We're putting an unmanned helicopter on small working ships, to carry cameras, radar and now and then a box of supplies. The first three crews have signed up and want machines on deck this year, and after that I expect about 25 a year. It has to lift 45 kg of fuel and payload together. With a 10 kg sensor it should stay up for an hour and a half. It must hover fully loaded on a 35 °C day at sea level. The permit we're applying for stops at 100 kg take-off mass. Ships carry kerosene and won't take petrol aboard, so it burns what they have.

Deck space is tight. With blades turning, the whole craft has to stay inside a 3.5 m square. With the blades off, it goes through an 800 mm door and into a locker 2.8 m long, and the crew should manage the blades with hand tools. Our sensors bolt on with four M6 screws on a 150 mm square and hang up to 200 mm down, so they need to clear the deck when it's parked. It lives in salt spray. If the engine quits it has to come down under control, and if it ends up in the sea it has to float until someone fetches it.

On money: aim for €45,000 in parts per craft. We can't pay for big tooling or wait months for it, and I expect we'll change things after the first season. How you build it and who makes what is up to you.

---

**What the hover asks for**

The hover sets most of this machine. I take 42 kg empty and 45 kg of fuel and payload, so 87 kg before the 3.7 kg of pods and floats. Batteries drop out first: about 9.2 kW for an hour and a half is 13.8 kWh, or some 69 kg of cells at 0.2 kWh/kg. A kerosene turboshaft is light for its power and thirsty, and I accept the thirst.

The 3.5 m square must hold the tail as well as the blades. A single rotor with a tail rotor behind it gets a radius of about 1.45 m. Its tail rotor takes power from the lift and spins at hip height among the crew. Two coaxial rotors of 3.4 m would cover 9.1 m² and hover on less power than anything else here. They need one shaft inside another, though, with the upper rotor's controls carried past the lower hub. I choose two intermeshing rotors on masts that lean apart. The torques cancel, each mast is a plain shaft, and one set of head parts serves both sides.

With a radius of 1,410 mm and hubs 355 mm apart, the discs cover 6.25 + 0.355 × 2.82 = 7.25 m². For 898 N of thrust, with lean and download included, the ideal power is 898 × √(898 / (2 × 1.225 × 7.25)) = 6.4 kW. With real blades I estimate 9.2 kW, and 9.4 kW at 35 °C. A 13 kW turbine that loses 15% in the heat, and 5% in the drive, still gives 10.5 kW. That is enough at 87 kg, but the check below shows how little is left with everything aboard.

**Keeping the blades off the other head**

Each mast leans 12° and is 372 mm long from side shaft to hub. A blade's plane then passes 355 × sin 12° = 74 mm from the other hub's centre. Four degrees of teeter take 25 mm of that and the other grip's neck takes 18 mm, so 31 mm are left for the blade's own depth and pitch. At 8° of lean the hubs stand 304 mm apart. The same sum is then 42 − 21 − 18 = 3 mm, and the trailing edge drops further than that at 14° of pitch. The heads are also kept flat on top: the pitch horns hang under the grips and the blade bolts have low heads.

The two rotors must stay a quarter turn apart, so gears tie them together. The turbine gives 7,600 rpm. A toothed belt of 32 to 80 teeth brings that to 3,040, and bevel pairs of 15 to 48 teeth bring it to 950, which is 140 m/s at the tips. Three spur gears of 50 teeth, module 2, split the drive between the side shafts. One pinion meshes ahead of its mast and the other behind, so the rotors turn against each other.

Torque at the turbine is 13,000 / 796 = 16.3 N m, and 41 N m after the belt. The belt is rated for 15 kW. Two sprag freewheels carry 30 N m each and the jaw coupling 60 N m. One freewheel alone would be overloaded, so their sharing, and the belt's life with 15% in hand, must be proved on the bench. The freewheels sit ahead of the split, so with a dead engine both rotors keep turning in step. The alternator is behind them and goes on charging.

Both rotors together receive 16.3 × 8 × 0.95 = 124 N m, and I size each mast for 65. A 6 mm bolt drives the hub on the 17 mm mast: 65 N m / 17 mm = 3.8 kN on each 28 mm² section, or 135 MPa in 12.9 steel.

**Heads, blades and servos**

A blade pulls with about 5.6 kN. Each grip hangs on a thrust bearing and turns on two ball bearings. One M8 bolt holds the blade, at 5,600 / (2 × 37) = 76 MPa across its thread, so the crew removes four bolts to stow the craft.

Moulded carbon blades would be stiffer, but they need moulds that we'd scrap after the first season. I rout the blades from spruce, 80 mm in chord with 8° of twist. Resin filled with tungsten goes into a groove in the leading edge and brings the centre of gravity near the quarter chord, against flutter. Aluminium 7075 plates bonded to both faces of the root take the pull out of the wood.

Each swashplate has four servos on the flats of its mast tube. Three would set the plate; the fourth shares the load, and has to be trimmed so that it doesn't fight the others. On a 15 mm horn, 3 N m rated gives 200 N and 7 N m peak gives 467 N. I allow 300 N a rod as a peak. That is above the steady rating, so servo temperature needs watching in the first flights.

**A frame that needs no tooling**

The frame is a channel of 2 mm 5052 sheet, laser-cut and folded, with 8 mm bulkheads cut from 6061 plate. A welded tube frame would need a jig, and would move as it was welded. Gearbox and long shaft must stay in line, and the turbine parallel to them. Two bulkheads and the gear case are therefore lined up on a mandrel, and their dowel holes are reamed through the tub at the same time. They are anodised only then, with these holes plugged. The price is that these four pieces stay together as a set. The gear case is milled from solid 6061, since 25 a year don't pay for a casting pattern.

The shell is 2 mm ASA, thermoformed in four pieces over plugs that are cheap to recut. Stabiliser, fin and end plates are wood, on a 50 mm tube boom. The tail pipe is lagged, and its elbow turns the exhaust 60° to starboard, away from the tail.

**Fuel, payload and the deck**

At full power I estimate 18 l/h. The 12.4 l tank between the frame's walls would last 41 minutes, so two pods of about 12 l hang on the flanks. All 36 l weigh 29 kg. With the 10 kg sensor, that makes 39 kg of the 45. The 3.7 kg of pods and floats come on top.

Two rails under the belly carry the four M6 threads, 238 mm above the deck. The skids stand 640 mm apart and their plastic pads make it 720 mm. Four water-triggered floats of 25 l hang from the bows.

Turbine, alternator, bearings, freewheels, bevel gears, servos, radio and packs are bought. The pods' fuel hoses and many of the long leads run in combs between tub and shell, and no wire crosses a turning joint.

**Order of assembly**

Tank, three bulkheads, long shaft, turbine and belt go into the tub first. The gearbox comes down as a finished unit with masts, servos and heads on it. Deck, tail, exhaust and nose tray follow. The rear shells go on from the sides and the hood slides on from the front, then come landing gear, pods and blades. For service the rear shells unscrew, but end plates, pods and landing gear have to come off first. That is slow, so an opening behind each pod reaches autopilot, radio and turbine controller with just that pod off.

**Check against the brief**

- 45 kg of fuel and payload: the rails are sized for it. At rest it is 220 N each, and small helicopters are designed for 3.5 times as much in a pull-up, so each rail has to take 3.5 × 220 = 770 N, or 385 N a screw. Held only at its inner bolts, 63.5 mm from the screws, it bends with 385 × 63.5 = 24,450 N mm. At 14 mm deep, with 6 of its 12 mm left beside a thread, that makes 24,450 / (6 × 14² / 6) = 125 MPa. At 11 mm it would be 202, which with a factor of 1.5 is past the 276 at which 6061 yields. Rails and bow posts must first hold 770 N a rail in a pull test, with the craft hung from its rotor heads so that the tub's floor is loaded too. The pods are so far loaded only with their fuel at rest, 95 N each. In the same pull-up that is 3.5 × 95 = 333 N, which each pod on its posts must hold in this test as well. To be tested in flight. Full pods and a full rail load don't go on one flight. The mount's middle lies 42.5 mm behind the masts, so 45 kg there moves the centre of gravity 45 × 42.5 / 87 = 22 mm aft, and the trim has to be tested too.
- Take-off mass under 100 kg: likely, but not shown. My piece-by-piece estimate of the empty craft is nearer 44.5 kg than 42, so a full load may mean 44.5 + 3.7 + 45 = 93.2 kg. The first one goes on the scales.
- Hour and a half with 10 kg: 36 / 18 = 2 h on paper. To be tested, since the fuel flow is an estimate.
- Hover at 35 °C: 9.4 of 10.5 kW at 87 kg, estimated. At 93.2 kg it is up to 9.4 × (93.2 / 87)^1.5 = 10.4 kW, which leaves next to nothing for control. The craft must lose weight or get a stronger turbine before release. To be tested.
- Kerosene: met.
- 3.5 m square: met, 3.11 m wide (3.15 m with both rotors on their teeter stops) and 3.02 m from front blade tip to fin.
- 800 mm door and 2.8 m locker: met, at 720 mm and 2.43 m with the pitot tube.
- Blades off with hand tools: met, one bolt and nut each.
- Sensor mount: met, with 38 mm left under a 200 mm sensor. A wide sensor has to fit between the front and rear floats.
- Descent without power: to be tested.
- Floating: 100 l carry about 102 kg in sea water, against 93.2 kg, so it stays up with all four filled. The floats sit low and it may roll over; how far out they must sit has to be worked out; to be tested.
- Salt: not met, and still to be tested. Bare aluminium, and bare steel under each hub, won't do for a life in spray. Frame, boom and landing gear are therefore clear anodised, the skids once their lugs are welded on. The masts are plated with hard nickel to their drawn diameter and baked, since the swashplates slide on them. But the screws are blackened steel, the spindles bare steel and a few bought parts bare aluminium, so it still needs rinsing and oil. For release the screws need a zinc-flake coat, the spindles plating and those bought parts anodising.
- €45,000: not costed. Folded sheet, flat-cut bulkheads, wooden aerofoils, formed shells and shared head parts serve it. Prices have to be asked for, the turbine's first.
- Three craft this year, then 25 a year: not shown. It hangs on delivery times, still to be asked for, and on the open work listed here.

The blade clearance is my main worry. With teeter and lag on their stops I estimate 13 mm to the other head at 14° of pitch, and 2 mm at the 22° that the grips can reach. A stopped, sagging blade at 22° can touch an end plate. So the clearance is not met over the whole travel of the pitch. Before release the servo horns need hard stops that keep the pitch short of both, at an angle to be worked out for every tilt of the swashplates and with the blades bent by flight loads. On the grips, such stops would be struck at every turn. That may leave too little pitch to fly on. Teeter stops at 4° while the swashplates tilt up to 10°, so the autopilot has to limit their tilt and keep the flapping short of the stops. That limit has to be worked out for hover, speed and each load's trim before the first flight. Out to the side, on the teeter stop, the tips pass only 884 − 1,410 × sin 16° = 495 mm above the deck. There is no rotor brake, so nobody walks up until the blades have stopped. A chain with warning signs comes with each craft. The crew hook it across every way onto the deck before the start and leave it there until the blades have stopped. A quick stop is not met: a brake on the long shaft, locked out in flight, must be in before release. Its torque, its heat and a lock that no single fault can undo in flight have to be worked out. Neither the chain, the brake nor the stops on the servo horns are in the model yet.

design.py (build123d, millimetres) builds the pieces and their assembly, and ends with product, the parts list, where each made piece names the folder of its shop programs. Its other words: bodies: what moves as one, the first standing still; joins: how the copies of a body hold; joints: a tree, each at 0 in the pose drawn; stops: copies that meet at the end of a range; loops: pins that close a linkage; couples: gears, screws, belts and cables; cables: drawn only; order: each copy with the way it comes from, and how far; show: about six seconds of the product at work; yearly: how many are made in a year; spec: the ratings, loads, sizes and flows of such a product; drives: what moves each axis; tools: tool points with their payload; balances: it walks, flies, swims or balances; tolerances: datums, sizes and fits that matter, by piece. Part 1 of 5:

FILE: design.py
"""X is to port, y aft, z up."""
import functools
import math
from bisect import bisect
from collections import namedtuple
from itertools import accumulate

from build123d import *


UP = (Align.CENTER, Align.CENTER, Align.MIN)
DOWN = (Align.CENTER, Align.CENTER, Align.MAX)
SIDES = (1, -1)  # port, starboard

X, Y, Z = Vector(1, 0, 0), Vector(0, 1, 0), Vector(0, 0, 1)
PITCHES = {3: 0.5, 4: 0.7, 5: 0.8, 6: 1, 8: 1.25, 10: 1.5, 12: 1.75, 14: 1.5}  # ISO coarse threads, and the fine one of a screw plug
CLEAR = {3: 3.4, 4: 4.5, 5: 5.5, 6: 6.6, 8: 9}  # ISO 273 clearance holes
# A hole from a point on a face. kind: "" drilled through, "blind", "ream", "ream blind", "tap" (blind), "tap through", "seat" (bored, with a lead-in)
Bore = namedtuple("Bore", "at along d depth kind", defaults=("",))


def sin(degrees):
    return math.sin(math.radians(degrees))


def cos(degrees):
    return math.cos(math.radians(degrees))


def polar(radius, count, start=0):
    return [(radius * cos(start + 360 * k / count), radius * sin(start + 360 * k / count)) for k in range(count)]


def both(points):
    """Each point and its mirror image across x = 0."""
    return [(s * p[0], *p[1:]) for p in points for s in (SIDES if p[0] else (1,))]


def symmetric(half):
    """A whole outline from its right half, which runs from the bottom to the top."""
    return [*half, *[(-x, y) for x, y in reversed(half) if x]]


def facing(at, z, x=None):
    return Plane(origin=at, x_dir=x, z_dir=z).location


def point(place, *xyz):
    return (place * Pos(*xyz)).position


def heading(place, *xyz):
    return point(place, *xyz) - place.position


def heads(place, holes, grip=0):
    """Where the screws for these holes stand, each through so much other material."""
    return [place * facing(Vector(h.at) - Vector(h.along) * grip, -Vector(h.along)) for h in holes]


def along(places, *heights):
    return [place * Pos(0, 0, z) for place in places for z in heights]


def stepped(start, *steps):
    """(diameter, z) points of a stepped shaft or bore from z = start; each step is (diameter, z where it ends)."""
    starts = [start, *[z for d, z in steps]]
    return [p for (d, z), z0 in zip(steps, starts) for p in ((d, z0), (d, z))]


def profile(outside, inside=None, edge=0.5, plain=()):
    """The (radius, z) section of a turned piece, with a lead-in chamfer on every outside corner but the plain ones and those of a circlip's groove."""
    inside = inside or [(0, outside[0][1]), (0, outside[-1][1])]
    corners, section = [Vector(d / 2, z) for d, z in [*outside, *reversed(inside)]], []
    for k, p in enumerate(corners):
        far_before, before, after, far_after = (corners[(k + step) % len(corners)] for step in (-2, -1, 1, 2))
        a, b = before - p, after - p
        size = min(edge, a.length / 2.5, b.length / 2.5)
        groove = any(side.length < 1.6 and (far - near).length < 2.2 for side, near, far in ((a, before, far_before), (b, after, far_after)))
        sharp = p.X and size > 0.15 and not groove and (2 * p.X, p.Y) not in plain and b.normalized().cross(a.normalized()).Z > 0.95
        section += [p + a.normalized() * size, p + b.normalized() * size] if sharp else [p]
    return [(p.X, p.Y) for p in section]


def turned(section, mode=Mode.ADD, at=Plane.XY):
    with BuildSketch(Plane(at.origin, at.x_dir, -at.y_dir)) as half:
        Polygon(*section, align=None)
    revolve(half.sketch, Axis(at.origin, at.z_dir), mode=mode)


def drilled(holes):
    tools = []
    for h in holes:
        r, core = h.d / 2, (h.d - PITCHES.get(h.d, 0)) / 2
        mouth = [(r + 0.5, -0.2), (r + 0.5, 0), (r, 0.5)] if h.kind == "seat" else [(r, -0.2)]
        foot = {"tap": [(core, h.depth), (core, h.depth + 3 * PITCHES.get(h.d, 0))], "ream blind": [(r - 0.1, h.depth), (r - 0.1, h.depth + 1.5)],
                "ream to floor": [(0.2, h.depth + 0.2 * h.d)]}.get(h.kind, [])
        line = [(0, -0.2), *mouth, (r, h.depth), *foot]
        half = Face(Wire.make_polygon([(a, 0, b) for a, b in [*line, (0, line[-1][1])]]))
        tools.append(facing(h.at, h.along) * Solid.revolve(half, 360, Axis.Z))
    add(tools, mode=Mode.SUBTRACT)


def blended(radius):
    """Gives the sketch in hand the inside corners that a cutter leaves."""
    offset(amount=radius, kind=Kind.ARC)
    offset(amount=-radius, kind=Kind.ARC)


def rounded(points, radius):
    with BuildSketch() as shape:
        Polygon(*points, align=None)
        fillet(shape.vertices(), radius)
    face = shape.sketch.face()
    return face if face.normal_at().Z > 0 else -face


def slot(a, b, width):
    a, b = Vector(a), Vector(b)
    with BuildSketch() as shape:
        with Locations((a + b) / 2):
            SlotCenterToCenter((b - a).length, width, rotation=math.degrees(math.atan2(b.Y - a.Y, b.X - a.X)))
    return shape.sketch


def plate(outline, thickness, holes=()):
    with BuildPart() as piece:
        extrude(outline, thickness, dir=Z)
        if holes:
            drilled(holes)
    return piece.part


def round_piece(section, holes=()):
    with BuildPart() as piece:
        turned(section)
        if holes:
            drilled(holes)
    return piece.part


# ---------------------------------------------------------------- standard parts
# Every screw into metal takes medium thread locker, and every nut on a turning part has a nylon insert.
SEAL_PRESS = 0.2  # a rubber-cased seal is so much larger than its seat
HEX_KEY = {3: 2.5, 4: 3, 5: 4, 6: 5, 8: 6}
CAP_HEAD = {3: 5.5, 4: 7, 5: 8.5, 6: 10, 8: 13}  # ISO 4762
BUTTON_HEAD = {3: 5.7, 4: 7.6, 5: 9.5, 6: 10.5, 8: 14}  # ISO 7380
NUT_FLATS = {3: 5.5, 4: 7, 5: 8, 6: 10, 8: 13}
NYLOC = {4: (3.2, 5), 5: (4.7, 6.2), 6: (5.2, 7), 8: (6.8, 9.2)}  # height of the hexagon, and of the whole nut
KEY_W, KEY_IN_SHAFT, KEY_IN_HUB = 5, 3, 2.3  # DIN 6885 for shafts of 12 to 17
UNION_D = 10  # the knurled nut that clamps a 6 x 4 hose on its nipple
CIRCLIPS = {"bore 40": (42.5, 1.75, 1.85, 4), "bore 52": (53.2, 1.5, 1.6, 2.3), "shaft 40": (39, 1.5, 1.6, -2.3)}  # groove, ring, slot, width: DIN 472; SB and SW, which have no lugs


def socketed(section, top, key):
    with BuildPart() as screw:
        turned(section)
        with BuildSketch(Plane.XY.offset(top)):
            RegularPolygon(key / 2, 6, major_radius=False)
        extrude(amount=-0.55 * top, mode=Mode.SUBTRACT)
    return screw.part


def make_cap_screw(d, length):
    return socketed(profile(stepped(-length, (d, 0), (CAP_HEAD[d], d)), edge=0.1 * d), d, HEX_KEY[d])


def make_button_screw(d, length):
    head, top = BUTTON_HEAD[d], 0.55 * d
    return socketed(profile([*stepped(-length, (d, 0), (head, 0.15 * top)), (0.85 * head, 0.6 * top), (0.5 * head, top)], edge=0.3), top, 0.6 * d)


def make_shoulder_screw(d, length, thread, screwed):
    head, top = {4: (7, 3), 6: (10, 4.5)}[d]
    return socketed(profile(stepped(-length - screwed, (thread, -length), (d - 0.03, 0), (head, top)), edge=0.3), top, d / 2)


def make_set_screw(d, length):
    with BuildPart() as screw:
        turned(profile(stepped(-length, (d, 0)), edge=0.7))
        with BuildSketch():
            RegularPolygon(d / 4, 6, major_radius=False)
        extrude(amount=-3, mode=Mode.SUBTRACT)
    return screw.part


def make_nut(d, height=None):
    """A plain nut of that height, or one with a nylon insert."""
    hexagon, top = (height, height) if height else NYLOC[d]
    with BuildPart() as nut:
        with BuildSketch():
            RegularPolygon(NUT_FLATS[d] / 2, 6, major_radius=False)
        extrude(amount=hexagon)
        Cylinder(0.46 * NUT_FLATS[d], top, align=UP)
        Cylinder(d / 2, top, align=UP, mode=Mode.SUBTRACT)
    return nut.part


def make_ring(bore, outside, width, edge=0.5):
    return round_piece(profile(stepped(0, (outside, width)), stepped(0, (bore, width)), edge))


def make_inner_ring(bore, outside, width):
    return make_ring(bore, bore + 0.32 * (outside - bore), width)


def make_outer_ring(bore, outside, width):
    return make_ring(bore + 0.32 * (outside - bore) + 0.1, outside, width)


def make_pin(d, length):
    return round_piece(profile(stepped(0, (d, length)), edge=0.4))


def make_clinch_nut(d):
    shank, body = {4: (5.4, 7.9), 5: (6.4, 8.7)}[d]
    return round_piece(profile(stepped(-0.9, (shank, 0), (body, 2)), stepped(-0.9, (d, 2)), 0))


def make_standoff(d, length, stud, tapped):
    """Hexagon pillar on z = 0, its stud below, tapped from the top."""
    with BuildPart() as pillar:
        with BuildSketch():
            RegularPolygon(NUT_FLATS[d] / 2, 6, major_radius=False)
        extrude(amount=length)
        if stud:
            Cylinder(d / 2, stud, align=DOWN)
        drilled([Bore((0, 0, length), -Z, d, tapped)])
    return pillar.part


def make_key(length, height=KEY_W, square=False, width=KEY_W):
    """It lies along z, on the floor of its keyway at x = 0."""
    with BuildPart() as key:
        with BuildSketch(Plane.YZ):
            if square:
                Rectangle(width, length)
            else:
                SlotOverall(length, width, rotation=90)
        extrude(amount=height)
    return key.part


def make_circlip(kind):
    groove, thickness, _, width = CIRCLIPS[kind]
    with BuildPart() as clip:
        with BuildSketch():
            Circle(max(groove / 2, groove / 2 - width))
            Circle(min(groove / 2, groove / 2 - width), mode=Mode.SUBTRACT)
            Rectangle(6, groove, align=(Align.CENTER, Align.MAX), mode=Mode.SUBTRACT)
        extrude(amount=thickness)
    return clip.part


def make_lip_seal(bore, outside, width):
    r, rim = bore / 2, (outside + SEAL_PRESS) / 2
    return round_piece([(r, 1), (r + 2, 0.5), (r + 2, width - 2), (rim - 1.5, width - 2), (rim - 1.5, 0), (rim, 0), (rim, width), (r + 0.8, width), (r, 2.5)])


def make_grommet(bore, outer, squeeze=0, barb=0.5):
    """Its groove takes the skin, whose outer face is at z = 0."""
    return round_piece(profile(stepped(-SKIN - GROMMET_LIP, (GROMMET_HOLE + 2 * barb, -SKIN), (GROMMET_HOLE, -squeeze), (GROMMET_D, outer)), stepped(-SKIN - GROMMET_LIP, (bore, outer))))


TWO_KEYS = (0, 180)  # where a whole rotor's or the whole turbine's torque passes a short hub


def keyway_in_shaft(d, middle, length, turn=0, depth=KEY_IN_SHAFT):
    """Opens toward +x, turned so far about the shaft."""
    with BuildSketch(Plane.YZ.rotated((0, 0, turn)).offset(d / 2 - depth)) as seat:
        with Locations((0, middle)):
            SlotOverall(length, KEY_W, rotation=90)
    extrude(seat.sketch, KEY_W, mode=Mode.SUBTRACT)


def keyway_in_hub(d, depth=KEY_IN_HUB, turns=(0,), width=KEY_W):
    with Locations(*[Rot(0, 0, turn) for turn in turns]):
        Box(d / 2 + depth, width, 200, align=(Align.MIN, Align.CENTER, Align.CENTER), mode=Mode.SUBTRACT)


def key_place(d, middle, depth=KEY_IN_SHAFT):
    return Pos(d / 2 - depth, 0, middle)


# ---------------------------------------------------------------- skin
SKIN = 2
POD_WALL = 2
POD_X = 204  # the outer face of a pod's back plate
RIM_DRAFT = 0.06
PAST = 8  # a half body runs so far past the middle, for trimming
GROMMET_HOLE, GROMMET_D, GROMMET_LIP = 9, 11.5, 3
# y, bottom, top, half width, height of the widest line, fullness below and above it, tuck toward the keel
HULL = (
    (-732, 405, 450, 22, 428, 2.4, 2.4, 0), (-726, 372, 472, 52, 428, 2.8, 2.6, 0), (-709, 348, 498, 78, 432, 3, 2.8, 0),
    (-677, 329, 538, 101, 442, 3.2, 3.1, 0), (-620, 311, 598, 124, 470, 3.7, 3.4, 0.01), (-540, 294, 658, 148, 520, 4.3, 3.5, 0.03),
    (-430, 281, 716, 172, 575, 5, 3.4, 0.05), (-300, 274, 761, 187, 625, 5.5, 3.2, 0.07), (-150, 272, 790, 196, 665, 6, 3.1, 0.09),
    (0, 272, 805, 198, 680, 6, 3.3, 0.1), (130, 273, 802, 194, 680, 6, 3.3, 0.1), (280, 280, 779, 170, 655, 5.6, 3, 0.11),
    (420, 312, 744, 122, 630, 4.2, 2.8, 0.16), (520, 378, 706, 86, 610, 3.2, 2.6, 0.14), (600, 474, 676, 64, 592, 2.6, 2.4, 0.05),
    (700, 510, 653, 54, 584, 2.4, 2.4, 0), (850, 517, 643, 50, 582, 2.4, 2.4, 0), (1400, 534, 640, 39, 585, 2.4, 2.4, 0),
    (1530, 546, 630, 30, 587, 2.3, 2.3, 0), (1575, 570, 606, 12, 588, 2.2, 2.2, 0))
POD = (
    (-425, 562, 596, 10, 578, 2.2, 2.2, 0), (-413, 537, 626, 32, 580, 2.4, 2.2, 0), (-375, 523, 665, 60, 588, 2.7, 2.3, 0),
    (-300, 518, 703, 88, 605, 3, 2.5, 0), (-190, 516, 731, 108, 625, 3.4, 2.8, 0), (-50, 516, 750, 119, 636, 3.8, 3, 0),
    (100, 518, 758, 120, 638, 4, 3.3, 0), (185, 523, 753, 113, 638, 4, 3.4, 0), (215, 541, 735, 94, 638, 3.8, 3.4, 0),
    (226, 578, 698, 54, 638, 3.2, 3.2, 0))


@functools.cache
def fairing(rows):
    """The length of a smooth run through the rows, and the function that gives the row at each place on it."""
    steps = [math.hypot(b[0] - a[0], 1.5 * max(abs(v - u) for u, v in zip(a[1:4], b[1:4]))) for a, b in zip(rows, rows[1:])]
    rates = [[(v - u) / h for u, v in zip(a, b)] for a, b, h in zip(rows, rows[1:], steps)]
    slopes = [rates[0], *([2 * p * q / (p + q) if p * q > 0 else 0 for p, q in zip(a, b)] for a, b in zip(rates, rates[1:])), rates[-1]]
    marks = [0, *accumulate(steps)]

    def row(s):
        k = min(max(bisect(marks, s) - 1, 0), len(steps) - 1)
        t, h = (s - marks[k]) / steps[k], steps[k]
        return [(1 + 2 * t) * (1 - t) ** 2 * a + t * (1 - t) ** 2 * h * p + t * t * (3 - 2 * t) * b + t * t * (t - 1) * h * q
                for a, b, p, q in zip(rows[k], rows[k + 1], slopes[k], slopes[k + 1])]
    return marks[-1], row


def skin_point(rows, s, t):
    """The point of the port skin at run s and at t, which goes from -1 at the keel through 0 at the widest line to 1 at the crown."""
    y, bottom, top, half, waist, below, above, tuck = fairing(rows)[1](s)
    n, high = (above, top - waist) if t > 0 else (below, bottom - waist)
    c, r = math.cos(t * math.pi / 2), abs(math.sin(t * math.pi / 2))
    size = (abs(c) ** n + r ** n) ** (1 / n)
    c, r = c / size, r / size
    x = (half + PAST) * c * (1 - tuck * r * r * (t < 0)) - PAST
    return Vector(x, y + RIM_DRAFT * x * (1 - 2 * s / fairing(rows)[0]) ** 7, waist + high * r - math.copysign(RIM_DRAFT, t) * x * r ** 3 * (1 - c))


def skin_normal(rows, s, t):
    along = skin_point(rows, s + 2, t) - skin_point(rows, s - 2, t)
    return along.cross(skin_point(rows, s, t + 0.004) - skin_point(rows, s, t - 0.004)).normalized()


@functools.cache
def skin_solid(rows, inset, sections):
    """The port half of a faired body, reaching a little past x = 0; with an inset, the same body so much smaller all round."""
    length, wires = fairing(rows)[0], []
    for i in range(sections):
        s, end = length * i / (sections - 1), {0: 1, sections - 1: -1}.get(i, 0)
        points = [skin_point(rows, s, k / 12) - skin_normal(rows, s, k / 12) * inset for k in range(-12, 13)]
        for k in (0, -1):
            points[k] = Vector(-PAST - inset / 4, points[k].Y, points[k].Z)
        if end:
            points = [Vector(p.X, rows[-(end < 0)][0] + end * (inset + RIM_DRAFT * p.X), p.Z) for p in points]
        rims = [Vector(run.X, run.Y, RIM_DRAFT * abs(run.X)) for run in (points[1] - points[0], points[-1] - points[-2])]
        wires.append(Wire([Edge.make_spline(points, rims, parameters=list(range(25)), scale=False), Edge.make_line(points[-1], points[0])]))
    return Solid.make_loft(wires)


def hull(inset=0):
    return skin_solid(HULL, inset, 72)


def pod(inset=0):
    return skin_solid(POD, inset, 36)


def crossing(rising, low, high):
    """Where a rising function passes zero."""
    for _ in range(24):
        middle = (low + high) / 2
        low, high = (low, middle) if rising(middle) > 0 else (middle, high)
    return low


def on_skin(y, z=None, x=None, crown=True, rows=HULL):
    """The point and the normal of the port skin at y: at the height z, or so far out on the crown or the keel."""
    def across(s):
        if x is None:
            return crossing(lambda t: skin_point(rows, s, t).Z - z, -1, 1)
        return crossing(lambda t: x - skin_point(rows, s, t).X, 0, 1) if crown else crossing(lambda t: skin_point(rows, s, t).X - x, -1, 0)
    s = crossing(lambda s: skin_point(rows, s, across(s)).Y - y, 0, fairing(rows)[0])
    normal = skin_normal(rows, s, across(s))
    return skin_point(rows, s, across(s)), Vector(0, normal.Y, normal.Z).normalized() if x == 0 else normal


def on_side(vector, side):
    return Vector(side * vector.X, vector.Y, vector.Z)


# ---------------------------------------------------------------- axes
LEAN = 12  # of each mast, outward: a blade clears the other head with teeter, pitch and lag all at their ends
MAST_LENGTH = 372  # from the side shaft's axis to the hub's centre
AZIMUTH = -45
SPUR_MODULE, SPUR_TEETH, SPUR_FACE = 2, 50, 8
BEVEL_MODULE, WHEEL_TEETH, PINION_TEETH, BEVEL_FACE = 2.5, 48, 15, 18
BELT_PITCH, BELT_TEETH, BELT_WIDTH, SMALL_TEETH, LARGE_TEETH = 5, 110, 30, 32, 80  # HTD 5M
BACKLASH = 0.16
SHAFT_X, SHAFT_Z = SPUR_MODULE * SPUR_TEETH, 520  # the side shafts; the input shaft lies between them
SMALL_R, LARGE_R = (BELT_PITCH * n / math.tau for n in (SMALL_TEETH, LARGE_TEETH))


def belt_length(distance):
    slant = math.asin((LARGE_R - SMALL_R) / distance)
    return 2 * distance * math.cos(slant) + LARGE_R * (math.pi + 2 * slant) + SMALL_R * (math.pi - 2 * slant)


BELT_CENTRES = crossing(lambda c: belt_length(c) - BELT_PITCH * BELT_TEETH, 100, 200)
TURBINE_Z = SHAFT_Z + BELT_CENTRES
GEARBOX = Pos(0, 0, SHAFT_Z)
MAST_AXES = [Pos(s * SHAFT_X, 0, SHAFT_Z) * Rot(0, s * LEAN, 0) for s in SIDES]
TUBE_TURN = 195  # keeps the servos' corners off the skin and the guide scissor inboard
TUBE_AT = [axis * Rot(0, 0, TUBE_TURN + turn) for axis, turn in zip(MAST_AXES, (0, 180))]
# A gear's first tooth stands over its keyway. Each pinion goes in at the tooth that brings the spur gears into mesh.
SPUR_STEP, PINION_STEP = 360 / SPUR_TEETH, 360 / PINION_TEETH
PORT_CLOCK = LEAN + PINION_STEP / 2
STARBOARD_CLOCK = min((PORT_CLOCK - 2 * LEAN + k * PINION_STEP for k in range(PINION_TEETH)), key=lambda a: abs(math.remainder(a - PORT_CLOCK, SPUR_STEP)))
STEP_ERROR = math.remainder(STARBOARD_CLOCK - PORT_CLOCK, SPUR_STEP)
MAST_AT = [axis * Rot(0, 0, AZIMUTH + lag) for axis, lag in zip(MAST_AXES, (0, STEP_ERROR * PINION_TEETH / WHEEL_TEETH))]


def shaft_place(x, z, clock=0):
    """A shaft along y: its own z is y, and its keyway points up, turned by clock."""
    return Pos(x, 0, z) * Rot(0, clock, 0) * facing((0, 0, 0), Y, Z)


SIDE_SHAFT_AT = [shaft_place(SHAFT_X, SHAFT_Z, PORT_CLOCK), shaft_place(-SHAFT_X, SHAFT_Z, STARBOARD_CLOCK - STEP_ERROR)]
INPUT_CLOCK = SPUR_STEP / 2 - PORT_CLOCK
INPUT_AT = shaft_place(0, SHAFT_Z, INPUT_CLOCK)
FLIP = Rot(180, 0, 0)

# ---------------------------------------------------------------- gearbox
# It holds 1.7 l of synthetic oil, filled through the breather, so that the pinions' teeth dip. A fan on the long shaft blows its 250 W of losses away.
# The mast tubes, the plugs and all screws through the roof go in with flange sealant.
CASE_FRONT, CASE_REAR, GASKET = -82, 66, 0.5  # the covers' inner faces; the gasket as fitted, which is 0.6 when free
CASE_HALF, CASE_TOP, CASE_FLOOR, CASE_FOOT, CASE_WALL = 174, 78, -61, -68, 4
ROOF_IN, ROOF_OUT = 58, 68  # along the mast
CASE_CORNER = 8.5
SHAFT_BEARING = (15, 32, 9)  # 6002
SHIM = (26, SHAFT_BEARING[1] - 0.1, 0.3)  # behind each bearing, 0.1 to 0.5 thick as chosen to set end float and the bevels' backlash
INPUT_SEAL = (15, 26, 7)
SHAFT_D, SHAFT_BODY = SHAFT_BEARING[0], 19
SPUR_HUB, PINION_TOE = 16, 44
SPUR_END = CASE_FRONT + SPUR_HUB
INPUT_TIP, LONG_SHAFT_END = -140, -144
COVER_PLATE, COVER_BOSS, COVER_MIDDLE = 4, 13, 18
COVER_SCREWS = both([(30, -55), (93, -62.5), (156, -56), (168, -6), (167, 48), (100, 64), (33, 72)])
COVER_DOWELS = both([(128, -62)])
FOOT_X, FOOT_YS = 143, (-58, 42)
FEET = both([(FOOT_X, y) for y in FOOT_YS])
DRAIN_Z, DRAIN_THREAD = -50, 8  # low in each cover, where a key reaches it
SPIGOT_D, FLANGE_D, FLANGE_T = 50, 76, 8
FLANGE_HOLES = polar(32, 6, 15)
PICKUP_AT = MAST_AXES[0] * Pos(0, CASE_FRONT + SPUR_HUB / 2, ROOF_OUT)
BREATHER_AT = MAST_AXES[1] * Pos(0, -56, ROOF_OUT)
COVER_AT = [facing((0, CASE_FRONT, SHAFT_Z), -Y, X), facing((0, CASE_REAR, SHAFT_Z), Y, -X)]


def roof(along, x=None, z=None):
    """A point of the case's section on the plane that crosses the port mast so far up."""
    return (x, (along - (x - SHAFT_X) * sin(LEAN)) / cos(LEAN)) if z is None else (SHAFT_X + (along - z * cos(LEAN)) / sin(LEAN), z)


@functools.cache
def case_outline():
    with BuildSketch() as outline:
        Polygon(*symmetric([(56, CASE_FLOOR), (68, CASE_FOOT), (156, CASE_FOOT), (CASE_HALF, -44), roof(ROOF_OUT, CASE_HALF), roof(ROOF_OUT, z=CASE_TOP)]), align=None)
        fillet(outline.vertices().filter_by(lambda v: abs(v.X) > 64), 5)
        fillet(outline.vertices().filter_by(lambda v: abs(v.X) < 64), 12)
    return outline.sketch


@functools.cache
def case_section():
    inner = CASE_HALF - CASE_WALL
    with BuildSketch() as room:
        Polygon(*symmetric([(122, CASE_FLOOR + CASE_WALL), (136, -49), (162, -49), (inner, -39), roof(ROOF_IN, inner), roof(ROOF_IN, z=CASE_TOP - CASE_WALL)]), align=None)
        with Locations(*COVER_SCREWS):
            Circle(5, mode=Mode.SUBTRACT)
        blended(-CASE_CORNER)
    with BuildSketch() as section:
        add(case_outline())
        add(room.sketch, mode=Mode.SUBTRACT)
    return section.sketch


def roof_holes(k):
    """The seat of one mast tube, its six screws, and the speed pickup or the breather."""
    home, deep = GEARBOX.inverse(), ROOF_OUT - ROOF_IN + 1
    tube, port = home * TUBE_AT[k], home * (PICKUP_AT, BREATHER_AT)[k]
    down = heading(tube, 0, 0, -1)
    return [Bore(point(tube, 0, 0, ROOF_OUT), down, SPIGOT_D, deep, "seat"), Bore(port.position, down, 8, deep, "tap through"),
            *[Bore(point(tube, x, y, ROOF_OUT), down, 5, deep, "tap through") for x, y in FLANGE_HOLES]]


def case_end_holes(y, way):
    return [*[Bore((x, y, z), Y * way, 4, 10, "tap") for x, z in COVER_SCREWS], *[Bore((x, y, z), Y * way, 4, 9, "ream blind") for x, z in COVER_DOWELS]]


CASE_FOOT_HOLES = [Bore((x, y, CASE_FOOT), Z, 6, 12, "tap") for x, y in FEET]
CASE_DOWEL_HOLES = [Bore((s * FOOT_X, -74, CASE_FOOT), Z, 4, 9, "ream to floor") for s in SIDES]
PLUG_D, PLUG_LENGTH = 14, 10  # DIN 906; with a plug out, a straight key reaches the screw in the mast's foot
PLUG_AT = [axis * Pos(0, 0, CASE_FOOT) * FLIP for axis in MAST_AXES]
PLUG_HOLES = [Bore(point(place, 0, 0, 3.5), heading(place, 0, 0, -1), PLUG_D, PLUG_LENGTH + 5.5, "tap through") for place in (GEARBOX.inverse() * plug for plug in PLUG_AT)]
POCKET_LAND = 16  # at each end of the sole, for the covers' screws


def case_pockets():
    """In the sole, ahead of each plug and behind it."""
    return [rounded([(s * x, y) for x, y in ((46, near), (118, near), (118, far), (46, far))], CASE_CORNER) for s in SIDES for near, far in ((-14, CASE_FRONT + POCKET_LAND), (14, CASE_REAR - POCKET_LAND))]


def make_gear_case():
    with BuildPart() as case:
        extrude(Plane.XZ.offset(GASKET - CASE_REAR) * case_section(), CASE_REAR - CASE_FRONT - 2 * GASKET, dir=-Y)
        for pocket in case_pockets():
            extrude(Plane.XY.offset(CASE_FOOT) * pocket, CASE_FLOOR - CASE_FOOT - 0.5, dir=Z, mode=Mode.SUBTRACT)
        drilled([*roof_holes(0), *roof_holes(1), *CASE_FOOT_HOLES, *CASE_DOWEL_HOLES, *PLUG_HOLES])
        drilled([*case_end_holes(CASE_FRONT + GASKET, 1), *case_end_holes(CASE_REAR - GASKET, -1)])
    return case.part


COVER_HOLES = [*[Bore((x, y, 0), Z, CLEAR[4], COVER_PLATE) for x, y in COVER_SCREWS], Bore((0, DRAIN_Z, 0), Z, DRAIN_THREAD, COVER_BOSS, "tap through")]
COVER_PIN_HOLE = Bore((*COVER_DOWELS[0], 0), Z, 4, COVER_PLATE, "ream")
COVER_PIN_SLOT = (6, 4.03)  # one dowel places the cover; the other only clocks it, in a slot that points at the first
COVER_SEATS = [Bore((k * SHAFT_X, 0, 0), Z, SHAFT_BEARING[1], SHAFT_BEARING[2] + SHIM[2], "seat") for k in (-1, 0, 1)]
COVER_RELIEFS = [Bore((s * SHAFT_X, 0, 0), Z, 26, SHAFT_BEARING[2] + 1) for s in SIDES]
COVER_SEAL_SEAT = Bore((0, 0, COVER_MIDDLE), -Z, INPUT_SEAL[1], COVER_MIDDLE, "seat")


COVER_NOSE = 34


def cover_bosses():
    with BuildSketch() as bosses:
        with Locations(*[h.at for h in COVER_SEATS]):
            Circle(20)
        Rectangle(2 * SHAFT_X, 6)
        blended(10.5)
        with Locations((0, DRAIN_Z)):
            Circle(9)
    return bosses.sketch


def cover_pin_slot():
    with BuildSketch() as shape:
        with Locations(COVER_DOWELS[1]):
            SlotOverall(*COVER_PIN_SLOT)
    return shape.sketch


def make_gear_cover():
    with BuildPart() as cover:
        extrude(case_outline(), COVER_PLATE)
        extrude(cover_bosses(), COVER_BOSS)
        Cylinder(COVER_NOSE / 2, COVER_MIDDLE, align=UP)
        extrude(cover_pin_slot(), COVER_PLATE, dir=Z, mode=Mode.SUBTRACT)
        drilled([*COVER_HOLES, COVER_PIN_HOLE, *COVER_SEATS, *COVER_RELIEFS, COVER_SEAL_SEAT])
    return cover.part


def make_cover_gasket():
    with BuildPart() as gasket:
        with BuildSketch():
            add(case_section())
            with Locations(*COVER_SCREWS, *COVER_DOWELS):
                Circle(CLEAR[4] / 2, mode=Mode.SUBTRACT)
        extrude(amount=GASKET)
    return gasket.part


def flank(module, teeth, shift=0):
    """(radius, half the tooth's angle) from root to tip of a 20 degree involute."""
    pitch = module * teeth / 2
    base, root, tip = pitch * cos(20), pitch + (shift - 1.25) * module, pitch + (shift + 1) * module

    def involute(r):
        return math.tan(math.acos(min(base / r, 1))) - math.acos(min(base / r, 1))
    half = (module * (math.pi / 2 + 2 * shift * math.tan(math.radians(20))) - BACKLASH / 2) / (2 * pitch) + involute(pitch)
    return [(r, half - involute(r)) for r in (root + (tip - root) * k / 4 for k in range(5))]


def toothed(side, teeth, z=0):
    """The closed outline of a gear from one flank."""
    flanks = [[Vector(r * math.cos(k * math.tau / teeth + way * a), r * math.sin(k * math.tau / teeth + way * a), z) for r, a in side[::-way]]
              for k in range(teeth) for way in (-1, 1)]
    return Face(Wire([e for f, g in zip(flanks, flanks[1:] + flanks[:1]) for e in (Edge.make_spline(f), Edge.make_line(f[-1], g[0]))]))


SPUR_RIM = (SPUR_HUB - SPUR_FACE) / 2
SPUR_TIP = SPUR_MODULE * (SPUR_TEETH + 2)
SPUR_HOLES = [Bore((x, y, SPUR_RIM + SPUR_FACE), -Z, 22, SPUR_FACE + 0.2) for x, y in polar(29, 6, 30)]


def spur_blank(bore=SHAFT_D):
    return profile(stepped(0, (21, 1), (26, SPUR_RIM), (SPUR_TIP, SPUR_RIM + SPUR_FACE), (26, SPUR_HUB)), stepped(0, (bore, SPUR_HUB)))


def make_spur_gear():
    with BuildPart() as gear:
        turned(spur_blank())
        extrude(toothed(flank(SPUR_MODULE, SPUR_TEETH), SPUR_TEETH, -1), SPUR_HUB + 2, dir=Z, mode=Mode.INTERSECT)
        drilled(SPUR_HOLES)
        keyway_in_hub(SHAFT_D, turns=TWO_KEYS)
    return gear.part


def bevel_gear(teeth, mate, shift, web, bore, keys=(0,)):
    """The cones' apex is the origin. web: the section from the back of the teeth round the hub to their front."""
    angle, cone = math.atan2(teeth, mate), BEVEL_MODULE * math.hypot(teeth, mate) / 2
    back, toe = cone * math.tan(angle), 1 - BEVEL_FACE / cone

    def on_back_cone(height, scale=1):
        return scale * (cone * math.sin(angle) + height * math.cos(angle)), scale * (cone * math.cos(angle) - height * math.sin(angle))
    rays = [(on_back_cone(r - back), a / math.cos(angle)) for r, a in flank(BEVEL_MODULE, teeth / math.cos(angle), shift)]
    tip, under = (shift + 0.97) * BEVEL_MODULE, (shift - 2) * BEVEL_MODULE
    with BuildPart() as gear:
        loft([toothed([(r * level / z, a) for (r, z), a in rays], teeth, level) for level in (on_back_cone(tip, toe)[1] - 1, on_back_cone(under)[1] + 1)], ruled=True)
        turned([on_back_cone(under, toe), on_back_cone(tip, toe), on_back_cone(tip), on_back_cone(under)], Mode.INTERSECT)
        turned([on_back_cone(under + 0.5, toe), on_back_cone(under + 0.5), *web])
        keyway_in_hub(bore, turns=keys)
    return gear.part


MAST_D, MAST_BODY, WHEEL_SEAT = 17, 20, (22, 42)


def make_bevel_wheel():
    low, high = WHEEL_SEAT
    return bevel_gear(WHEEL_TEETH, PINION_TEETH, -0.3, [(56, 27), (15, 27), (15, 35), (12, 35), (12, high), (MAST_D / 2, high), (MAST_D / 2, low), (39, low)], MAST_D, TWO_KEYS)


def make_bevel_pinion():
    return bevel_gear(PINION_TEETH, WHEEL_TEETH, 0.3, [(13, 64), (10, 64), (10, CASE_REAR), (SHAFT_D / 2, CASE_REAR), (SHAFT_D / 2, PINION_TOE)], SHAFT_D)


SHAFT_ENDS = (CASE_FRONT - SHAFT_BEARING[2], CASE_REAR + SHAFT_BEARING[2])
SPUR_KEY, PINION_KEY = (CASE_FRONT + SPUR_HUB / 2, 14), ((PINION_TOE + CASE_REAR) / 2, 18)  # middle, length
# The port pinion meshes ahead of its mast and the starboard one behind, so the rotors turn against each other.
PORT_SHAFT = profile(stepped(SHAFT_ENDS[0], (SHAFT_D, -PINION_TOE), (SHAFT_BODY, CASE_REAR), (SHAFT_D, SHAFT_ENDS[1])))
PORT_KEYS = [SPUR_KEY, (-PINION_KEY[0], PINION_KEY[1])]
STARBOARD_SHAFT = profile(stepped(SHAFT_ENDS[0], (SHAFT_D, SPUR_END), (SHAFT_BODY, PINION_TOE), (SHAFT_D, SHAFT_ENDS[1])))
STARBOARD_KEYS = [SPUR_KEY, PINION_KEY]
INPUT_SHAFT = profile(stepped(INPUT_TIP, (SHAFT_D, SPUR_END), (SHAFT_BODY, CASE_REAR), (SHAFT_D, SHAFT_ENDS[1])))
INPUT_KEYS, INPUT_BACK_KEYS = [SPUR_KEY, (INPUT_TIP + 13, 22)], [SPUR_KEY]


def keyed_shaft(section, keys, holes=()):
    with BuildPart() as shaft:
        turned(section)
        for seat in keys:
            keyway_in_shaft(SHAFT_D, *seat)
        if holes:
            drilled(holes)
    return shaft.part


def make_port_shaft():
    return keyed_shaft(PORT_SHAFT, PORT_KEYS)


def make_starboard_shaft():
    return keyed_shaft(STARBOARD_SHAFT, STARBOARD_KEYS)


def make_input_shaft():
    return keyed_shaft(INPUT_SHAFT, [*INPUT_KEYS, *[(*seat, TWO_KEYS[1]) for seat in INPUT_BACK_KEYS]])


def make_sealing_cap():
    d, width = INPUT_SEAL[1:]
    return round_piece(profile(stepped(0, (d + SEAL_PRESS, width)), stepped(0, (d - 3, width - 1.5), (0, width))))


def make_drain_plug():
    return socketed(profile(stepped(-10, (DRAIN_THREAD, 0), (13, 4))), 4, 4)


def make_access_plug():
    with BuildPart() as plug:
        turned(profile(stepped(-PLUG_LENGTH, (PLUG_D, 0)), edge=0.8))
        with BuildSketch():
            RegularPolygon(PLUG_D / 4, 6, major_radius=False)
        extrude(amount=-5, mode=Mode.SUBTRACT)
    return plug.part


def make_breather():
    return round_piece(profile(stepped(-8, (8, 0), (14, 5), (10, 9), (14, 16))))


def make_speed_pickup():
    return round_piece(profile(stepped(SPUR_TIP / 2 + 1 - ROOF_OUT, (8, 0), (13, 4), (8, 20))))


# ---------------------------------------------------------------- turbine and first step
BULKHEAD_T = 8
ENGINE_PLATE_Y, CRADLE_Y, SADDLE_Y, REAR_FRAME_Y = -440, -250, 100, 260  # the bulkheads' middles
ENGINE_FACE, CRADLE_FACE = ENGINE_PLATE_Y + BULKHEAD_T / 2, CRADLE_Y + BULKHEAD_T / 2  # their aft faces
LONG_BEARING, FREEWHEEL = (17, 35, 10), (17, 40, 12)  # 6003, CSK17PP
FREEWHEEL_KEY_T, FREEWHEEL_KEYWAYS = 3, (1.9, 1.2)  # DIN 6885-3: the low key, and its depth in shaft and ring
OUTER_KEY, OUTER_KEYWAYS = 2, (1, 1.1)  # the square key by which the pulley drives the outer rings, and its depth in ring and pulley
CARRIER_SPIGOT, CARRIER_HOLES = 42, polar(27, 3, 90)
BELT_Y, PULLEY_WIDTH, BELT_LAND, GROOVE_D = -469, 32, 0.57, 3.2
GROOVE_FLANK, GROOVE_LIP, BELT_TOOTH = 6, 0.48, 3.05  # HTD 5M: the angle of a groove's flanks, the radius at its mouth, the belt's tooth
FREEWHEEL_END, PULLEY_SPACER = BELT_Y - FREEWHEEL[2], (17, 22, 11)  # the two freewheels lie in the middle of the pulley, between circlips
TURBINE_PILOT, TURBINE_CASE, TURBINE_TIP = 50, 128, BELT_Y - 17.5
INTAKE_D, SCREEN_D = 108, 114
TURBINE_SCREWS, CRADLE_SCREWS = polar(34, 4, 45), polar(TURBINE_CASE / 2 + 8, 2)
BELT_TAKE_UP = 2  # the turbine slides so far up or down in the slots of both its mounts; a draw screw lifts it to tension the belt
PILOT_LENGTH, ENGINE_PLATE_TOP = 10, 40  # the top lies so far over the turbine's axis
NOZZLE_Y, PIPE_RISE, PIPE_D, PIPE_WALL, PIPE_LENGTH = -125, 7, 70, 0.5, 680
TURBINE_AT = facing((0, 0, TURBINE_Z), Y, X)
NOZZLE = Pos(0, 0, NOZZLE_Y) * Rot(PIPE_RISE, 0, 0)
PIPE_AT = TURBINE_AT * NOZZLE * Pos(0, 0, 10)
LONG_BODY, END_FLOAT = 20, 0.3
LONG_SHAFT = profile(stepped(FREEWHEEL_END + 0.5, (LONG_BEARING[0], ENGINE_FACE), (LONG_BODY, CRADLE_FACE - BULKHEAD_T - END_FLOAT), (LONG_BEARING[0], CRADLE_FACE + 8), (SHAFT_D, LONG_SHAFT_END)))
LONG_KEYS, FREEWHEEL_KEY = [(LONG_SHAFT_END - 13, 22)], (FREEWHEEL_END + FREEWHEEL[2], 27)
LONG_SHAFT_TAP = Bore((0, 0, FREEWHEEL_END + 0.5), Z, 6, 15, "tap")
CARRIER = profile(stepped(-BULKHEAD_T, (CARRIER_SPIGOT - 0.05, 0), (64, 4)), stepped(-BULKHEAD_T, (LONG_BEARING[1], LONG_BEARING[2] - BULKHEAD_T), (29, 4)))
CARRIER_SCREWS = [Bore((x, y, 4), -Z, CLEAR[4], 4.2) for x, y in CARRIER_HOLES]
CARRIER_AT = [facing((0, ENGINE_FACE - BULKHEAD_T, SHAFT_Z), -Y, X), facing((0, CRADLE_FACE, SHAFT_Z), Y, -X)]
PULLEY_D, PULLEY_POCKET = 2 * (LARGE_R - BELT_LAND), (52, 110, 26)  # the pocket's inner and outer diameter and depth
GROOVE_CIRCLE = LARGE_R - 2 * BELT_LAND
BELT_SLANT = math.degrees(math.asin((LARGE_R - SMALL_R) / BELT_CENTRES))
BELT_RUN = BELT_CENTRES * cos(BELT_SLANT)
PULLEY_CLOCK = 90 - BELT_SLANT


COUPLING_AT = INPUT_AT * Pos(0, 0, (INPUT_TIP + LONG_SHAFT_END) / 2)
COUPLING_D, COUPLING_HALF = 55, 39  # size 24
COUPLING_TAPS = [Bore((-COUPLING_D / 2, 0, s * 22), X, 5, COUPLING_D / 2 - 6) for s in SIDES]


# The alternator sits behind the freewheels, so it also charges in autorotation.
ALTERNATOR, ALTERNATOR_SCREWS, SET_HUB = (72, 34), polar(31, 3, 30), 10  # its diameter and length; the wall of a hub at its set screw
ALTERNATOR_AT, FAN_AT = facing((0, ENGINE_FACE, SHAFT_Z), Y, -X), INPUT_AT * Pos(0, 0, -196)
ALTERNATOR_HUB_AT = INPUT_AT * Pos(0, 0, ENGINE_FACE + ALTERNATOR[1] + 6)
ALTERNATOR_TAP, FAN_TAP = (Bore((d / 2 + SET_HUB, 0, 0), -X, 5, SET_HUB + 1) for d in (LONG_BODY, SHAFT_D))
FAN_D, FAN_BLADES, FAN_ANGLE = 100, 7, 35


def make_alternator():
    d, length = ALTERNATOR
    return round_piece(profile(stepped(0, (d, length)), stepped(0, (LONG_BODY + 2 * SET_HUB + 1, length)), 1), [Bore((x, y, length), -Z, CLEAR[4], length) for x, y in ALTERNATOR_SCREWS])


def make_alternator_rotor():
    start = -4 - ALTERNATOR[1]
    return round_piece(profile(stepped(start, (LONG_BODY + 2 * SET_HUB, 5)), stepped(start, (LONG_BODY + 0.03, 5))), [ALTERNATOR_TAP])


def make_fan():
    with BuildPart() as fan:
        with Locations(*[Rot(0, 0, 360 * k / FAN_BLADES) * Pos(SHAFT_D - 2, 0, -14) * Rot(FAN_ANGLE, 0, 0) for k in range(FAN_BLADES)]):
            Box(FAN_D / 2, 24, 1.5, align=(Align.MIN, Align.CENTER, Align.CENTER))
        Cylinder(FAN_D / 2, 60, mode=Mode.INTERSECT)
        turned(profile(stepped(-23, (SHAFT_D + 2 * SET_HUB, 5)), stepped(-23, (SHAFT_D + 0.03, 5))))
        drilled([FAN_TAP])
    return fan.part


def make_long_shaft():
    with BuildPart() as shaft:
        add(keyed_shaft(LONG_SHAFT, LONG_KEYS, [LONG_SHAFT_TAP]))
        keyway_in_shaft(FREEWHEEL[0], *FREEWHEEL_KEY, depth=FREEWHEEL_KEYWAYS[0])
    return shaft.part


def make_freewheel():
    with BuildPart() as freewheel:
        add(make_ring(*FREEWHEEL))
        keyway_in_hub(FREEWHEEL[0], FREEWHEEL_KEYWAYS[1])
        with Locations(Rot(0, 0, PULLEY_CLOCK - INPUT_CLOCK) * key_place(FREEWHEEL[1], 0, OUTER_KEYWAYS[0])):
            Box(OUTER_KEY, OUTER_KEY, FREEWHEEL[2], align=(Align.MIN, Align.CENTER, Align.MIN), mode=Mode.SUBTRACT)
    return freewheel.part


def make_bearing_carrier():
    return round_piece(CARRIER, CARRIER_SCREWS)


def make_coupling():
    """Jaw coupling: two keyed hubs and their spider."""
    with BuildPart() as coupling:
        turned(profile(stepped(-COUPLING_HALF, (COUPLING_D, -9), (COUPLING_D - 2, 9), (COUPLING_D, COUPLING_HALF)), stepped(-COUPLING_HALF, (SHAFT_D, COUPLING_HALF))))
        keyway_in_hub(SHAFT_D)
        drilled(COUPLING_TAPS)
    return coupling.part


def pulley_blank(d=PULLEY_D):
    half, seat, end = PULLEY_WIDTH / 2, FREEWHEEL[1] - 0.05, FREEWHEEL[2]  # still tight when 40 K warm
    groove, _, width, _ = CIRCLIPS["bore 40"]
    bore = stepped(-half, (seat, -end - width), (groove, -end), (seat, end), (groove, end + width), (seat, half))
    return profile(stepped(-half, (d, half)), bore, 0.3, [(d, -half), (d, half)])


def belt_grooves(pitch_radius, teeth):
    across, rise = Vector(-sin(GROOVE_FLANK), cos(GROOVE_FLANK)), BELT_LAND - GROOVE_LIP
    lip = Vector(rise, (GROOVE_D / 2 + GROOVE_LIP + rise * sin(GROOVE_FLANK)) / cos(GROOVE_FLANK))
    with BuildSketch() as groove:
        with BuildLine():
            CenterArc((0, 0), GROOVE_D / 2, 90 + GROOVE_FLANK, 90 - GROOVE_FLANK)
            Line(across * GROOVE_D / 2, lip - across * GROOVE_LIP)
            CenterArc(lip, GROOVE_LIP, GROOVE_FLANK - 90, 90 - GROOVE_FLANK)
            Line((BELT_LAND, lip.Y), (BELT_LAND + 1, 0))
            mirror(about=Plane.XZ)
        make_face()
    with BuildSketch() as grooves:
        with PolarLocations(pitch_radius - 2 * BELT_LAND, teeth):
            add(groove.sketch)
    return grooves.sketch


def make_drive_pulley():
    with BuildPart() as pulley:
        turned(pulley_blank())
        with BuildSketch(Plane.XY.offset(-PULLEY_WIDTH / 2)):
            Circle(PULLEY_POCKET[1] / 2)
            Circle(PULLEY_POCKET[0] / 2, mode=Mode.SUBTRACT)
        extrude(amount=PULLEY_POCKET[2], mode=Mode.SUBTRACT)
        extrude(Plane.XY.offset(-PULLEY_WIDTH) * belt_grooves(LARGE_R, LARGE_TEETH), 2 * PULLEY_WIDTH, dir=Z, mode=Mode.SUBTRACT)
        keyway_in_hub(FREEWHEEL[1], OUTER_KEYWAYS[1], width=OUTER_KEY)
    return pulley.part


def make_turbine_pulley():
    half = PULLEY_WIDTH / 2
    with BuildPart() as pulley:
        turned(profile(stepped(-half - 2, (56, -half), (2 * (SMALL_R - BELT_LAND), half), (56, half + 2), (26, half + 6)), stepped(-half - 2, (SHAFT_D, half + 6))))
        extrude(Plane.XY.offset(-half) * belt_grooves(SMALL_R, SMALL_TEETH), PULLEY_WIDTH, dir=Z, mode=Mode.SUBTRACT)
        keyway_in_hub(SHAFT_D)
    return pulley.part


def belt_tooth(run):
    """The middle of the tooth so far along the belt from where it leaves the large pulley. The turbine lies along +x."""
    out, sink = 90 - BELT_SLANT, 2 * BELT_LAND
    wrap = SMALL_R * math.radians(2 * out)
    if run < BELT_RUN:
        return (LARGE_R - sink) * cos(out) + run * sin(out), (LARGE_R - sink) * sin(out) - run * cos(out)
    if run < BELT_RUN + wrap:
        angle = out - math.degrees((run - BELT_RUN) / SMALL_R)
        return BELT_CENTRES + (SMALL_R - sink) * cos(angle), (SMALL_R - sink) * sin(angle)
    if run < 2 * BELT_RUN + wrap:
        x, y = belt_tooth(2 * BELT_RUN + wrap - run)
        return x, -y
    angle = out + math.degrees((BELT_PITCH * BELT_TEETH - run) / LARGE_R)
    return (LARGE_R - sink) * cos(angle), (LARGE_R - sink) * sin(angle)

def make_belt():
    out = 90 - BELT_SLANT
    with BuildPart() as belt:
        with BuildSketch():
            for grow, mode in ((1.2, Mode.ADD), (-BELT_LAND, Mode.SUBTRACT)):
                large, small = LARGE_R + grow, SMALL_R + grow
                a, b = Vector(large * cos(out), large * sin(out)), Vector(BELT_CENTRES + small * cos(out), small * sin(out))
                with BuildLine():
                    Line(a, b)
                    ThreePointArc(b, (BELT_CENTRES + small, 0), (b.X, -b.Y))
                    Line((b.X, -b.Y), (a.X, -a.Y))
                    ThreePointArc((a.X, -a.Y), (-large, 0), a)
                make_face(mode=mode)
            with Locations(*[belt_tooth(k * BELT_PITCH) for k in range(BELT_TEETH)]):
                Circle(BELT_TOOTH / 2)
        extrude(amount=BELT_WIDTH / 2, both=True)
    return belt.part


BELT_AT = shaft_place(0, SHAFT_Z) * Pos(0, 0, BELT_Y)
DRIVE_PULLEY_AT = BELT_AT * Rot(0, 0, PULLEY_CLOCK)
TURBINE_SHAFT_AT = shaft_place(0, TURBINE_Z, PULLEY_CLOCK + math.degrees(BELT_RUN / SMALL_R))
TURBINE_TAPS = [*[Bore((x, y, ENGINE_FACE), Z, 5, 10) for x, y in TURBINE_SCREWS]]
NOZZLE_TAPS = [Bore(point(NOZZLE, s * (PIPE_D / 2 - PIPE_WALL), 0, 26), X * -s, 4, 6) for s in SIDES]
DRAW_TAP = Bore((0, -TURBINE_PILOT / 2, ENGINE_PLATE_Y), Y, 4, 14)
TURBINE_KEY = (BELT_Y, 25)


def take_up_slot(x, y, width):
    return slot((x, y - BELT_TAKE_UP), (x, y + BELT_TAKE_UP), width)


def make_turbine():
    """Reduction gear, starter, intake screen, combustor and nozzle, from the front."""
    with BuildPart() as turbine:
        turned(profile([*stepped(ENGINE_FACE - PILOT_LENGTH, (TURBINE_PILOT - 0.05, ENGINE_FACE), (84, -390), (60, -378), (INTAKE_D, -335)), (TURBINE_CASE, -318),
                        *stepped(-170, (TURBINE_CASE, -169))[1:], (PIPE_D + 6, NOZZLE_Y - 8), (PIPE_D + 6, NOZZLE_Y + 4)], edge=1.5))
        with Locations(*[(0, 0, z) for z in range(-374, -338, 6)]):  # the screen's louvres
            Cylinder(SCREEN_D / 2, 2.5)
        with BuildSketch(Plane.XY.offset(CRADLE_FACE)):
            SlotCenterToCenter(2 * CRADLE_SCREWS[0][0], 18)
            add([take_up_slot(x, y, CLEAR[5]) for x, y in CRADLE_SCREWS], mode=Mode.SUBTRACT)
        extrude(amount=4)
        with Locations(NOZZLE):
            Cylinder(PIPE_D / 2 - PIPE_WALL - 0.05, 40, align=UP)
        with Locations(NOZZLE * Pos(0, 0, -20)):
            Cylinder(PIPE_D / 2 - 6, 61, align=UP, mode=Mode.SUBTRACT)
        with Locations(facing((25, 0, -410), X)):  # starter and harness plug
            Cylinder(14, 31, align=UP)
        with Locations(facing((-25, 0, -410), -X)):  # fuel inlet with its union nut
            Cylinder(UNION_D / 2, 31, align=UP)
        drilled([*TURBINE_TAPS, *NOZZLE_TAPS, DRAW_TAP, Bore((0, 0, ENGINE_FACE - PILOT_LENGTH), Z, 20.1, 33 + PILOT_LENGTH)])
    return turbine.part


def make_turbine_shaft():
    return keyed_shaft(profile(stepped(TURBINE_TIP, (SHAFT_D, BELT_Y + PULLEY_WIDTH / 2 + 6), (20, ENGINE_FACE + 32.9))), [TURBINE_KEY], [Bore((0, 0, TURBINE_TIP), Z, 6, 15)])


PIPE_HOLES = [Bore((s * PIPE_D / 2, 0, 16), X * -s, CLEAR[4], 2) for s in SIDES]


LAGGING_T, LAGGING_RUNS = 8, ((22, 375), (391, 672))  # keeps the pipe's 600 C from shell and cables; the stay lies between the runs
ELBOW_RADIUS, ELBOW_ANGLE, ELBOW_SOCKET = 70, 60, 8  # turns the exhaust to starboard, clear of fin, stabiliser and end plate
JACKET = [(TURBINE_CASE + 0.1, CRADLE_FACE + 12), (TURBINE_CASE + 0.1, -168), (98, -148), (98, -92)]  # the inside of the blanket round combustor, nozzle and pipe joint


def make_turbine_jacket():
    return round_piece(profile([(d + 2 * LAGGING_T, y) for d, y in JACKET], JACKET, 2))


def elbow(bore, outside):
    with BuildPart() as bend:
        with BuildSketch():
            Circle(outside / 2)
            Circle(bore / 2, mode=Mode.SUBTRACT)
        revolve(axis=Axis((-ELBOW_RADIUS, 0, 0), -Y), revolution_arc=ELBOW_ANGLE)
    return bend.part


def make_pipe_elbow():
    bore = PIPE_D + 0.05
    with BuildPart() as bend:
        add(elbow(bore, bore + 2 * PIPE_WALL))
        turned(profile(stepped(-ELBOW_SOCKET, (bore + 2 * PIPE_WALL, 0)), stepped(-ELBOW_SOCKET, (bore, 0)), 0))
    return bend.part


def make_elbow_lagging():
    return elbow(PIPE_D + 2 * PIPE_WALL + 0.15, PIPE_D + 2 * LAGGING_T)


def make_lagging(k):
    start, end = LAGGING_RUNS[k]
    return round_piece(profile(stepped(start, (PIPE_D + 2 * LAGGING_T, end)), stepped(start, (PIPE_D + 0.1, end)), 2))


def make_tail_pipe():
    with BuildPart() as pipe:
        Cylinder(PIPE_D / 2, PIPE_LENGTH, align=UP)
        Cylinder(PIPE_D / 2 - PIPE_WALL, PIPE_LENGTH, align=UP, mode=Mode.SUBTRACT)
        drilled(PIPE_HOLES)
    return pipe.part


# ---------------------------------------------------------------- masts and their tubes
FOOT_BEARING, TOP_BEARING, MAST_SEAL = (17, 40, 17.5), (17, 35, 10), (17, 35, 7)  # 3203, 6003
TUBE_TOP, TUBE_BORE, TUBE_NECK, TUBE_FLATS, TUBE_SQUARE = 238, 25, 32, 40, (136, 214)
FOOT_BEARING_TOP = WHEEL_SEAT[1] + FOOT_BEARING[2]
TOP_BEARING_Z = TUBE_TOP - MAST_SEAL[2] - TOP_BEARING[2] - 1
HUB_BOLT_Z, HUB_SOCKET = -56, -15  # from the hub's centre
MAST = profile(stepped(WHEEL_SEAT[0] + 0.5, (MAST_D, FOOT_BEARING_TOP), (MAST_BODY, TOP_BEARING_Z), (MAST_D, MAST_LENGTH + HUB_SOCKET - 1)))
MAST_KEY = (sum(WHEEL_SEAT) / 2 + 0.5, 18)
MAST_TAP = Bore((0, 0, WHEEL_SEAT[0] + 0.5), Z, 6, 15, "tap")
MAST_CROSS_HOLE = Bore((0, MAST_D / 2, MAST_LENGTH + HUB_BOLT_Z), -Y, 6, MAST_D, "ream")
TUBE_FOOT = WHEEL_SEAT[1] - 6
MAST_TUBE = profile(
    stepped(TUBE_FOOT, (SPIGOT_D - 0.04, ROOF_OUT), (FLANGE_D, ROOF_OUT + FLANGE_T), (TUBE_NECK, TUBE_SQUARE[0]), (54, TUBE_SQUARE[1]), (TUBE_FLATS, TUBE_TOP)),
    stepped(TUBE_FOOT, (FOOT_BEARING[1], WHEEL_SEAT[1] - CIRCLIPS["bore 40"][2]), (CIRCLIPS["bore 40"][0], WHEEL_SEAT[1]), (FOOT_BEARING[1], FOOT_BEARING_TOP),
            (32, FOOT_BEARING_TOP + 2), (TUBE_BORE, TOP_BEARING_Z - 2), (28, TOP_BEARING_Z), (TOP_BEARING[1], TUBE_TOP)), 0.3)
QUARTERS = [Rot(0, 0, 90 * k) for k in range(4)]
SERVO_SIZE, SERVO_FOOT, SERVO_FACE = (44, 23, 46), 140, 42  # depth, width, length; its lower end and its output face
SERVO_OUTPUT = Vector(SERVO_FACE, (TUBE_FLATS + SERVO_SIZE[1]) / 2, SERVO_FOOT + SERVO_SIZE[2] - SERVO_SIZE[1] / 2)
SERVO_HOLES = [(x, SERVO_FOOT + z) for x in (3, 13) for z in (4, SERVO_SIZE[2] - 4)]
SERVO_HORN, HORN_T, LINK_THREAD = 15, 6, 4
SERVO_HORN_TAP = Bore((1 + HORN_T, -SERVO_HORN, 0), -X, LINK_THREAD, HORN_T)
GUIDE_PIVOT = Vector(12, -TUBE_FLATS / 2, TUBE_SQUARE[1] - 8)
TUBE_FLANGE_HOLES = [Bore((x, y, ROOF_OUT + FLANGE_T), -Z, CLEAR[5], FLANGE_T + 0.2) for x, y in FLANGE_HOLES]


def tube_side_holes(k):
    """The tapped holes in one of the four flats."""
    holes = [Bore(point(QUARTERS[k], x, TUBE_FLATS / 2, z), heading(QUARTERS[k], 0, -1, 0), 3, *((11.5, "tap through") if x < TUBE_BORE / 2 else (8, "tap"))) for x, z in SERVO_HOLES]
    return holes + [Bore(GUIDE_PIVOT, Y, 5, 8, "tap")] * (k == 2)


def make_mast():
    with BuildPart() as mast:
        turned(MAST)
        for turn in TWO_KEYS:
            keyway_in_shaft(MAST_D, *MAST_KEY, turn)
        drilled([MAST_TAP, MAST_CROSS_HOLE])
    return mast.part


def make_mast_tube():
    with BuildPart() as tube:
        turned(MAST_TUBE)
        with Locations(*[quarter * Pos(TUBE_FLATS / 2 + 10, 0, sum(TUBE_SQUARE) / 2) for quarter in QUARTERS]):
            Box(20, 60, TUBE_SQUARE[1] - TUBE_SQUARE[0], mode=Mode.SUBTRACT)
        drilled([*TUBE_FLANGE_HOLES, *[h for k in range(4) for h in tube_side_holes(k)]])
    return tube.part


def make_servo_case():
    """It stands as on the first flat of the mast tube."""
    with BuildPart() as case:
        with Locations((SERVO_FACE, TUBE_FLATS / 2, SERVO_FOOT)):
            Box(*SERVO_SIZE, align=(Align.MAX, Align.MIN, Align.MIN))
        fillet(case.edges().filter_by(Axis.Y), 2)
        with Locations((SERVO_FACE - 12, SERVO_OUTPUT.Y, SERVO_FOOT)):  # keyed socket
            Cylinder(4.5, 6, align=DOWN)
        drilled([Bore(SERVO_OUTPUT, -X, 8.06, 10), *[Bore((x, TUBE_FLATS / 2, z), Y, CLEAR[3], SERVO_SIZE[1]) for x, z in SERVO_HOLES]])
    return case.part


def make_servo_output():
    with BuildPart() as output:
        with BuildSketch(Plane.YZ.offset(1)):
            Circle(6.5)
            add(slot((0, 0), (-SERVO_HORN, 0), 8))
        extrude(amount=HORN_T)
        with Locations(facing((1, 0, 0), -X)):
            Cylinder(4, 10.95, align=UP)
        drilled([SERVO_HORN_TAP])
    return output.part


# ---------------------------------------------------------------- ball links
# Each link ends in a metal ball joint whose eye is cast round its stud's ball, so that it can't come off.
BALL_D, STUD_REACH, STUD_THREAD, EYE_SHANK, EYE_TAPPED, ROD_THREAD, LOCKNUT = 8, 7, 6, 18, 10, 9, 2
EYE_MOUTH = 1.5  # is plain, to clear the run-out of the rod's thread
EYE_D, EYE_NECK, ROD_D, LINK_T = 13, 7, 6, 4
RACE_D, RACE_BALL, RACE_THREAD = 10, 7, 3  # the scissors' joints
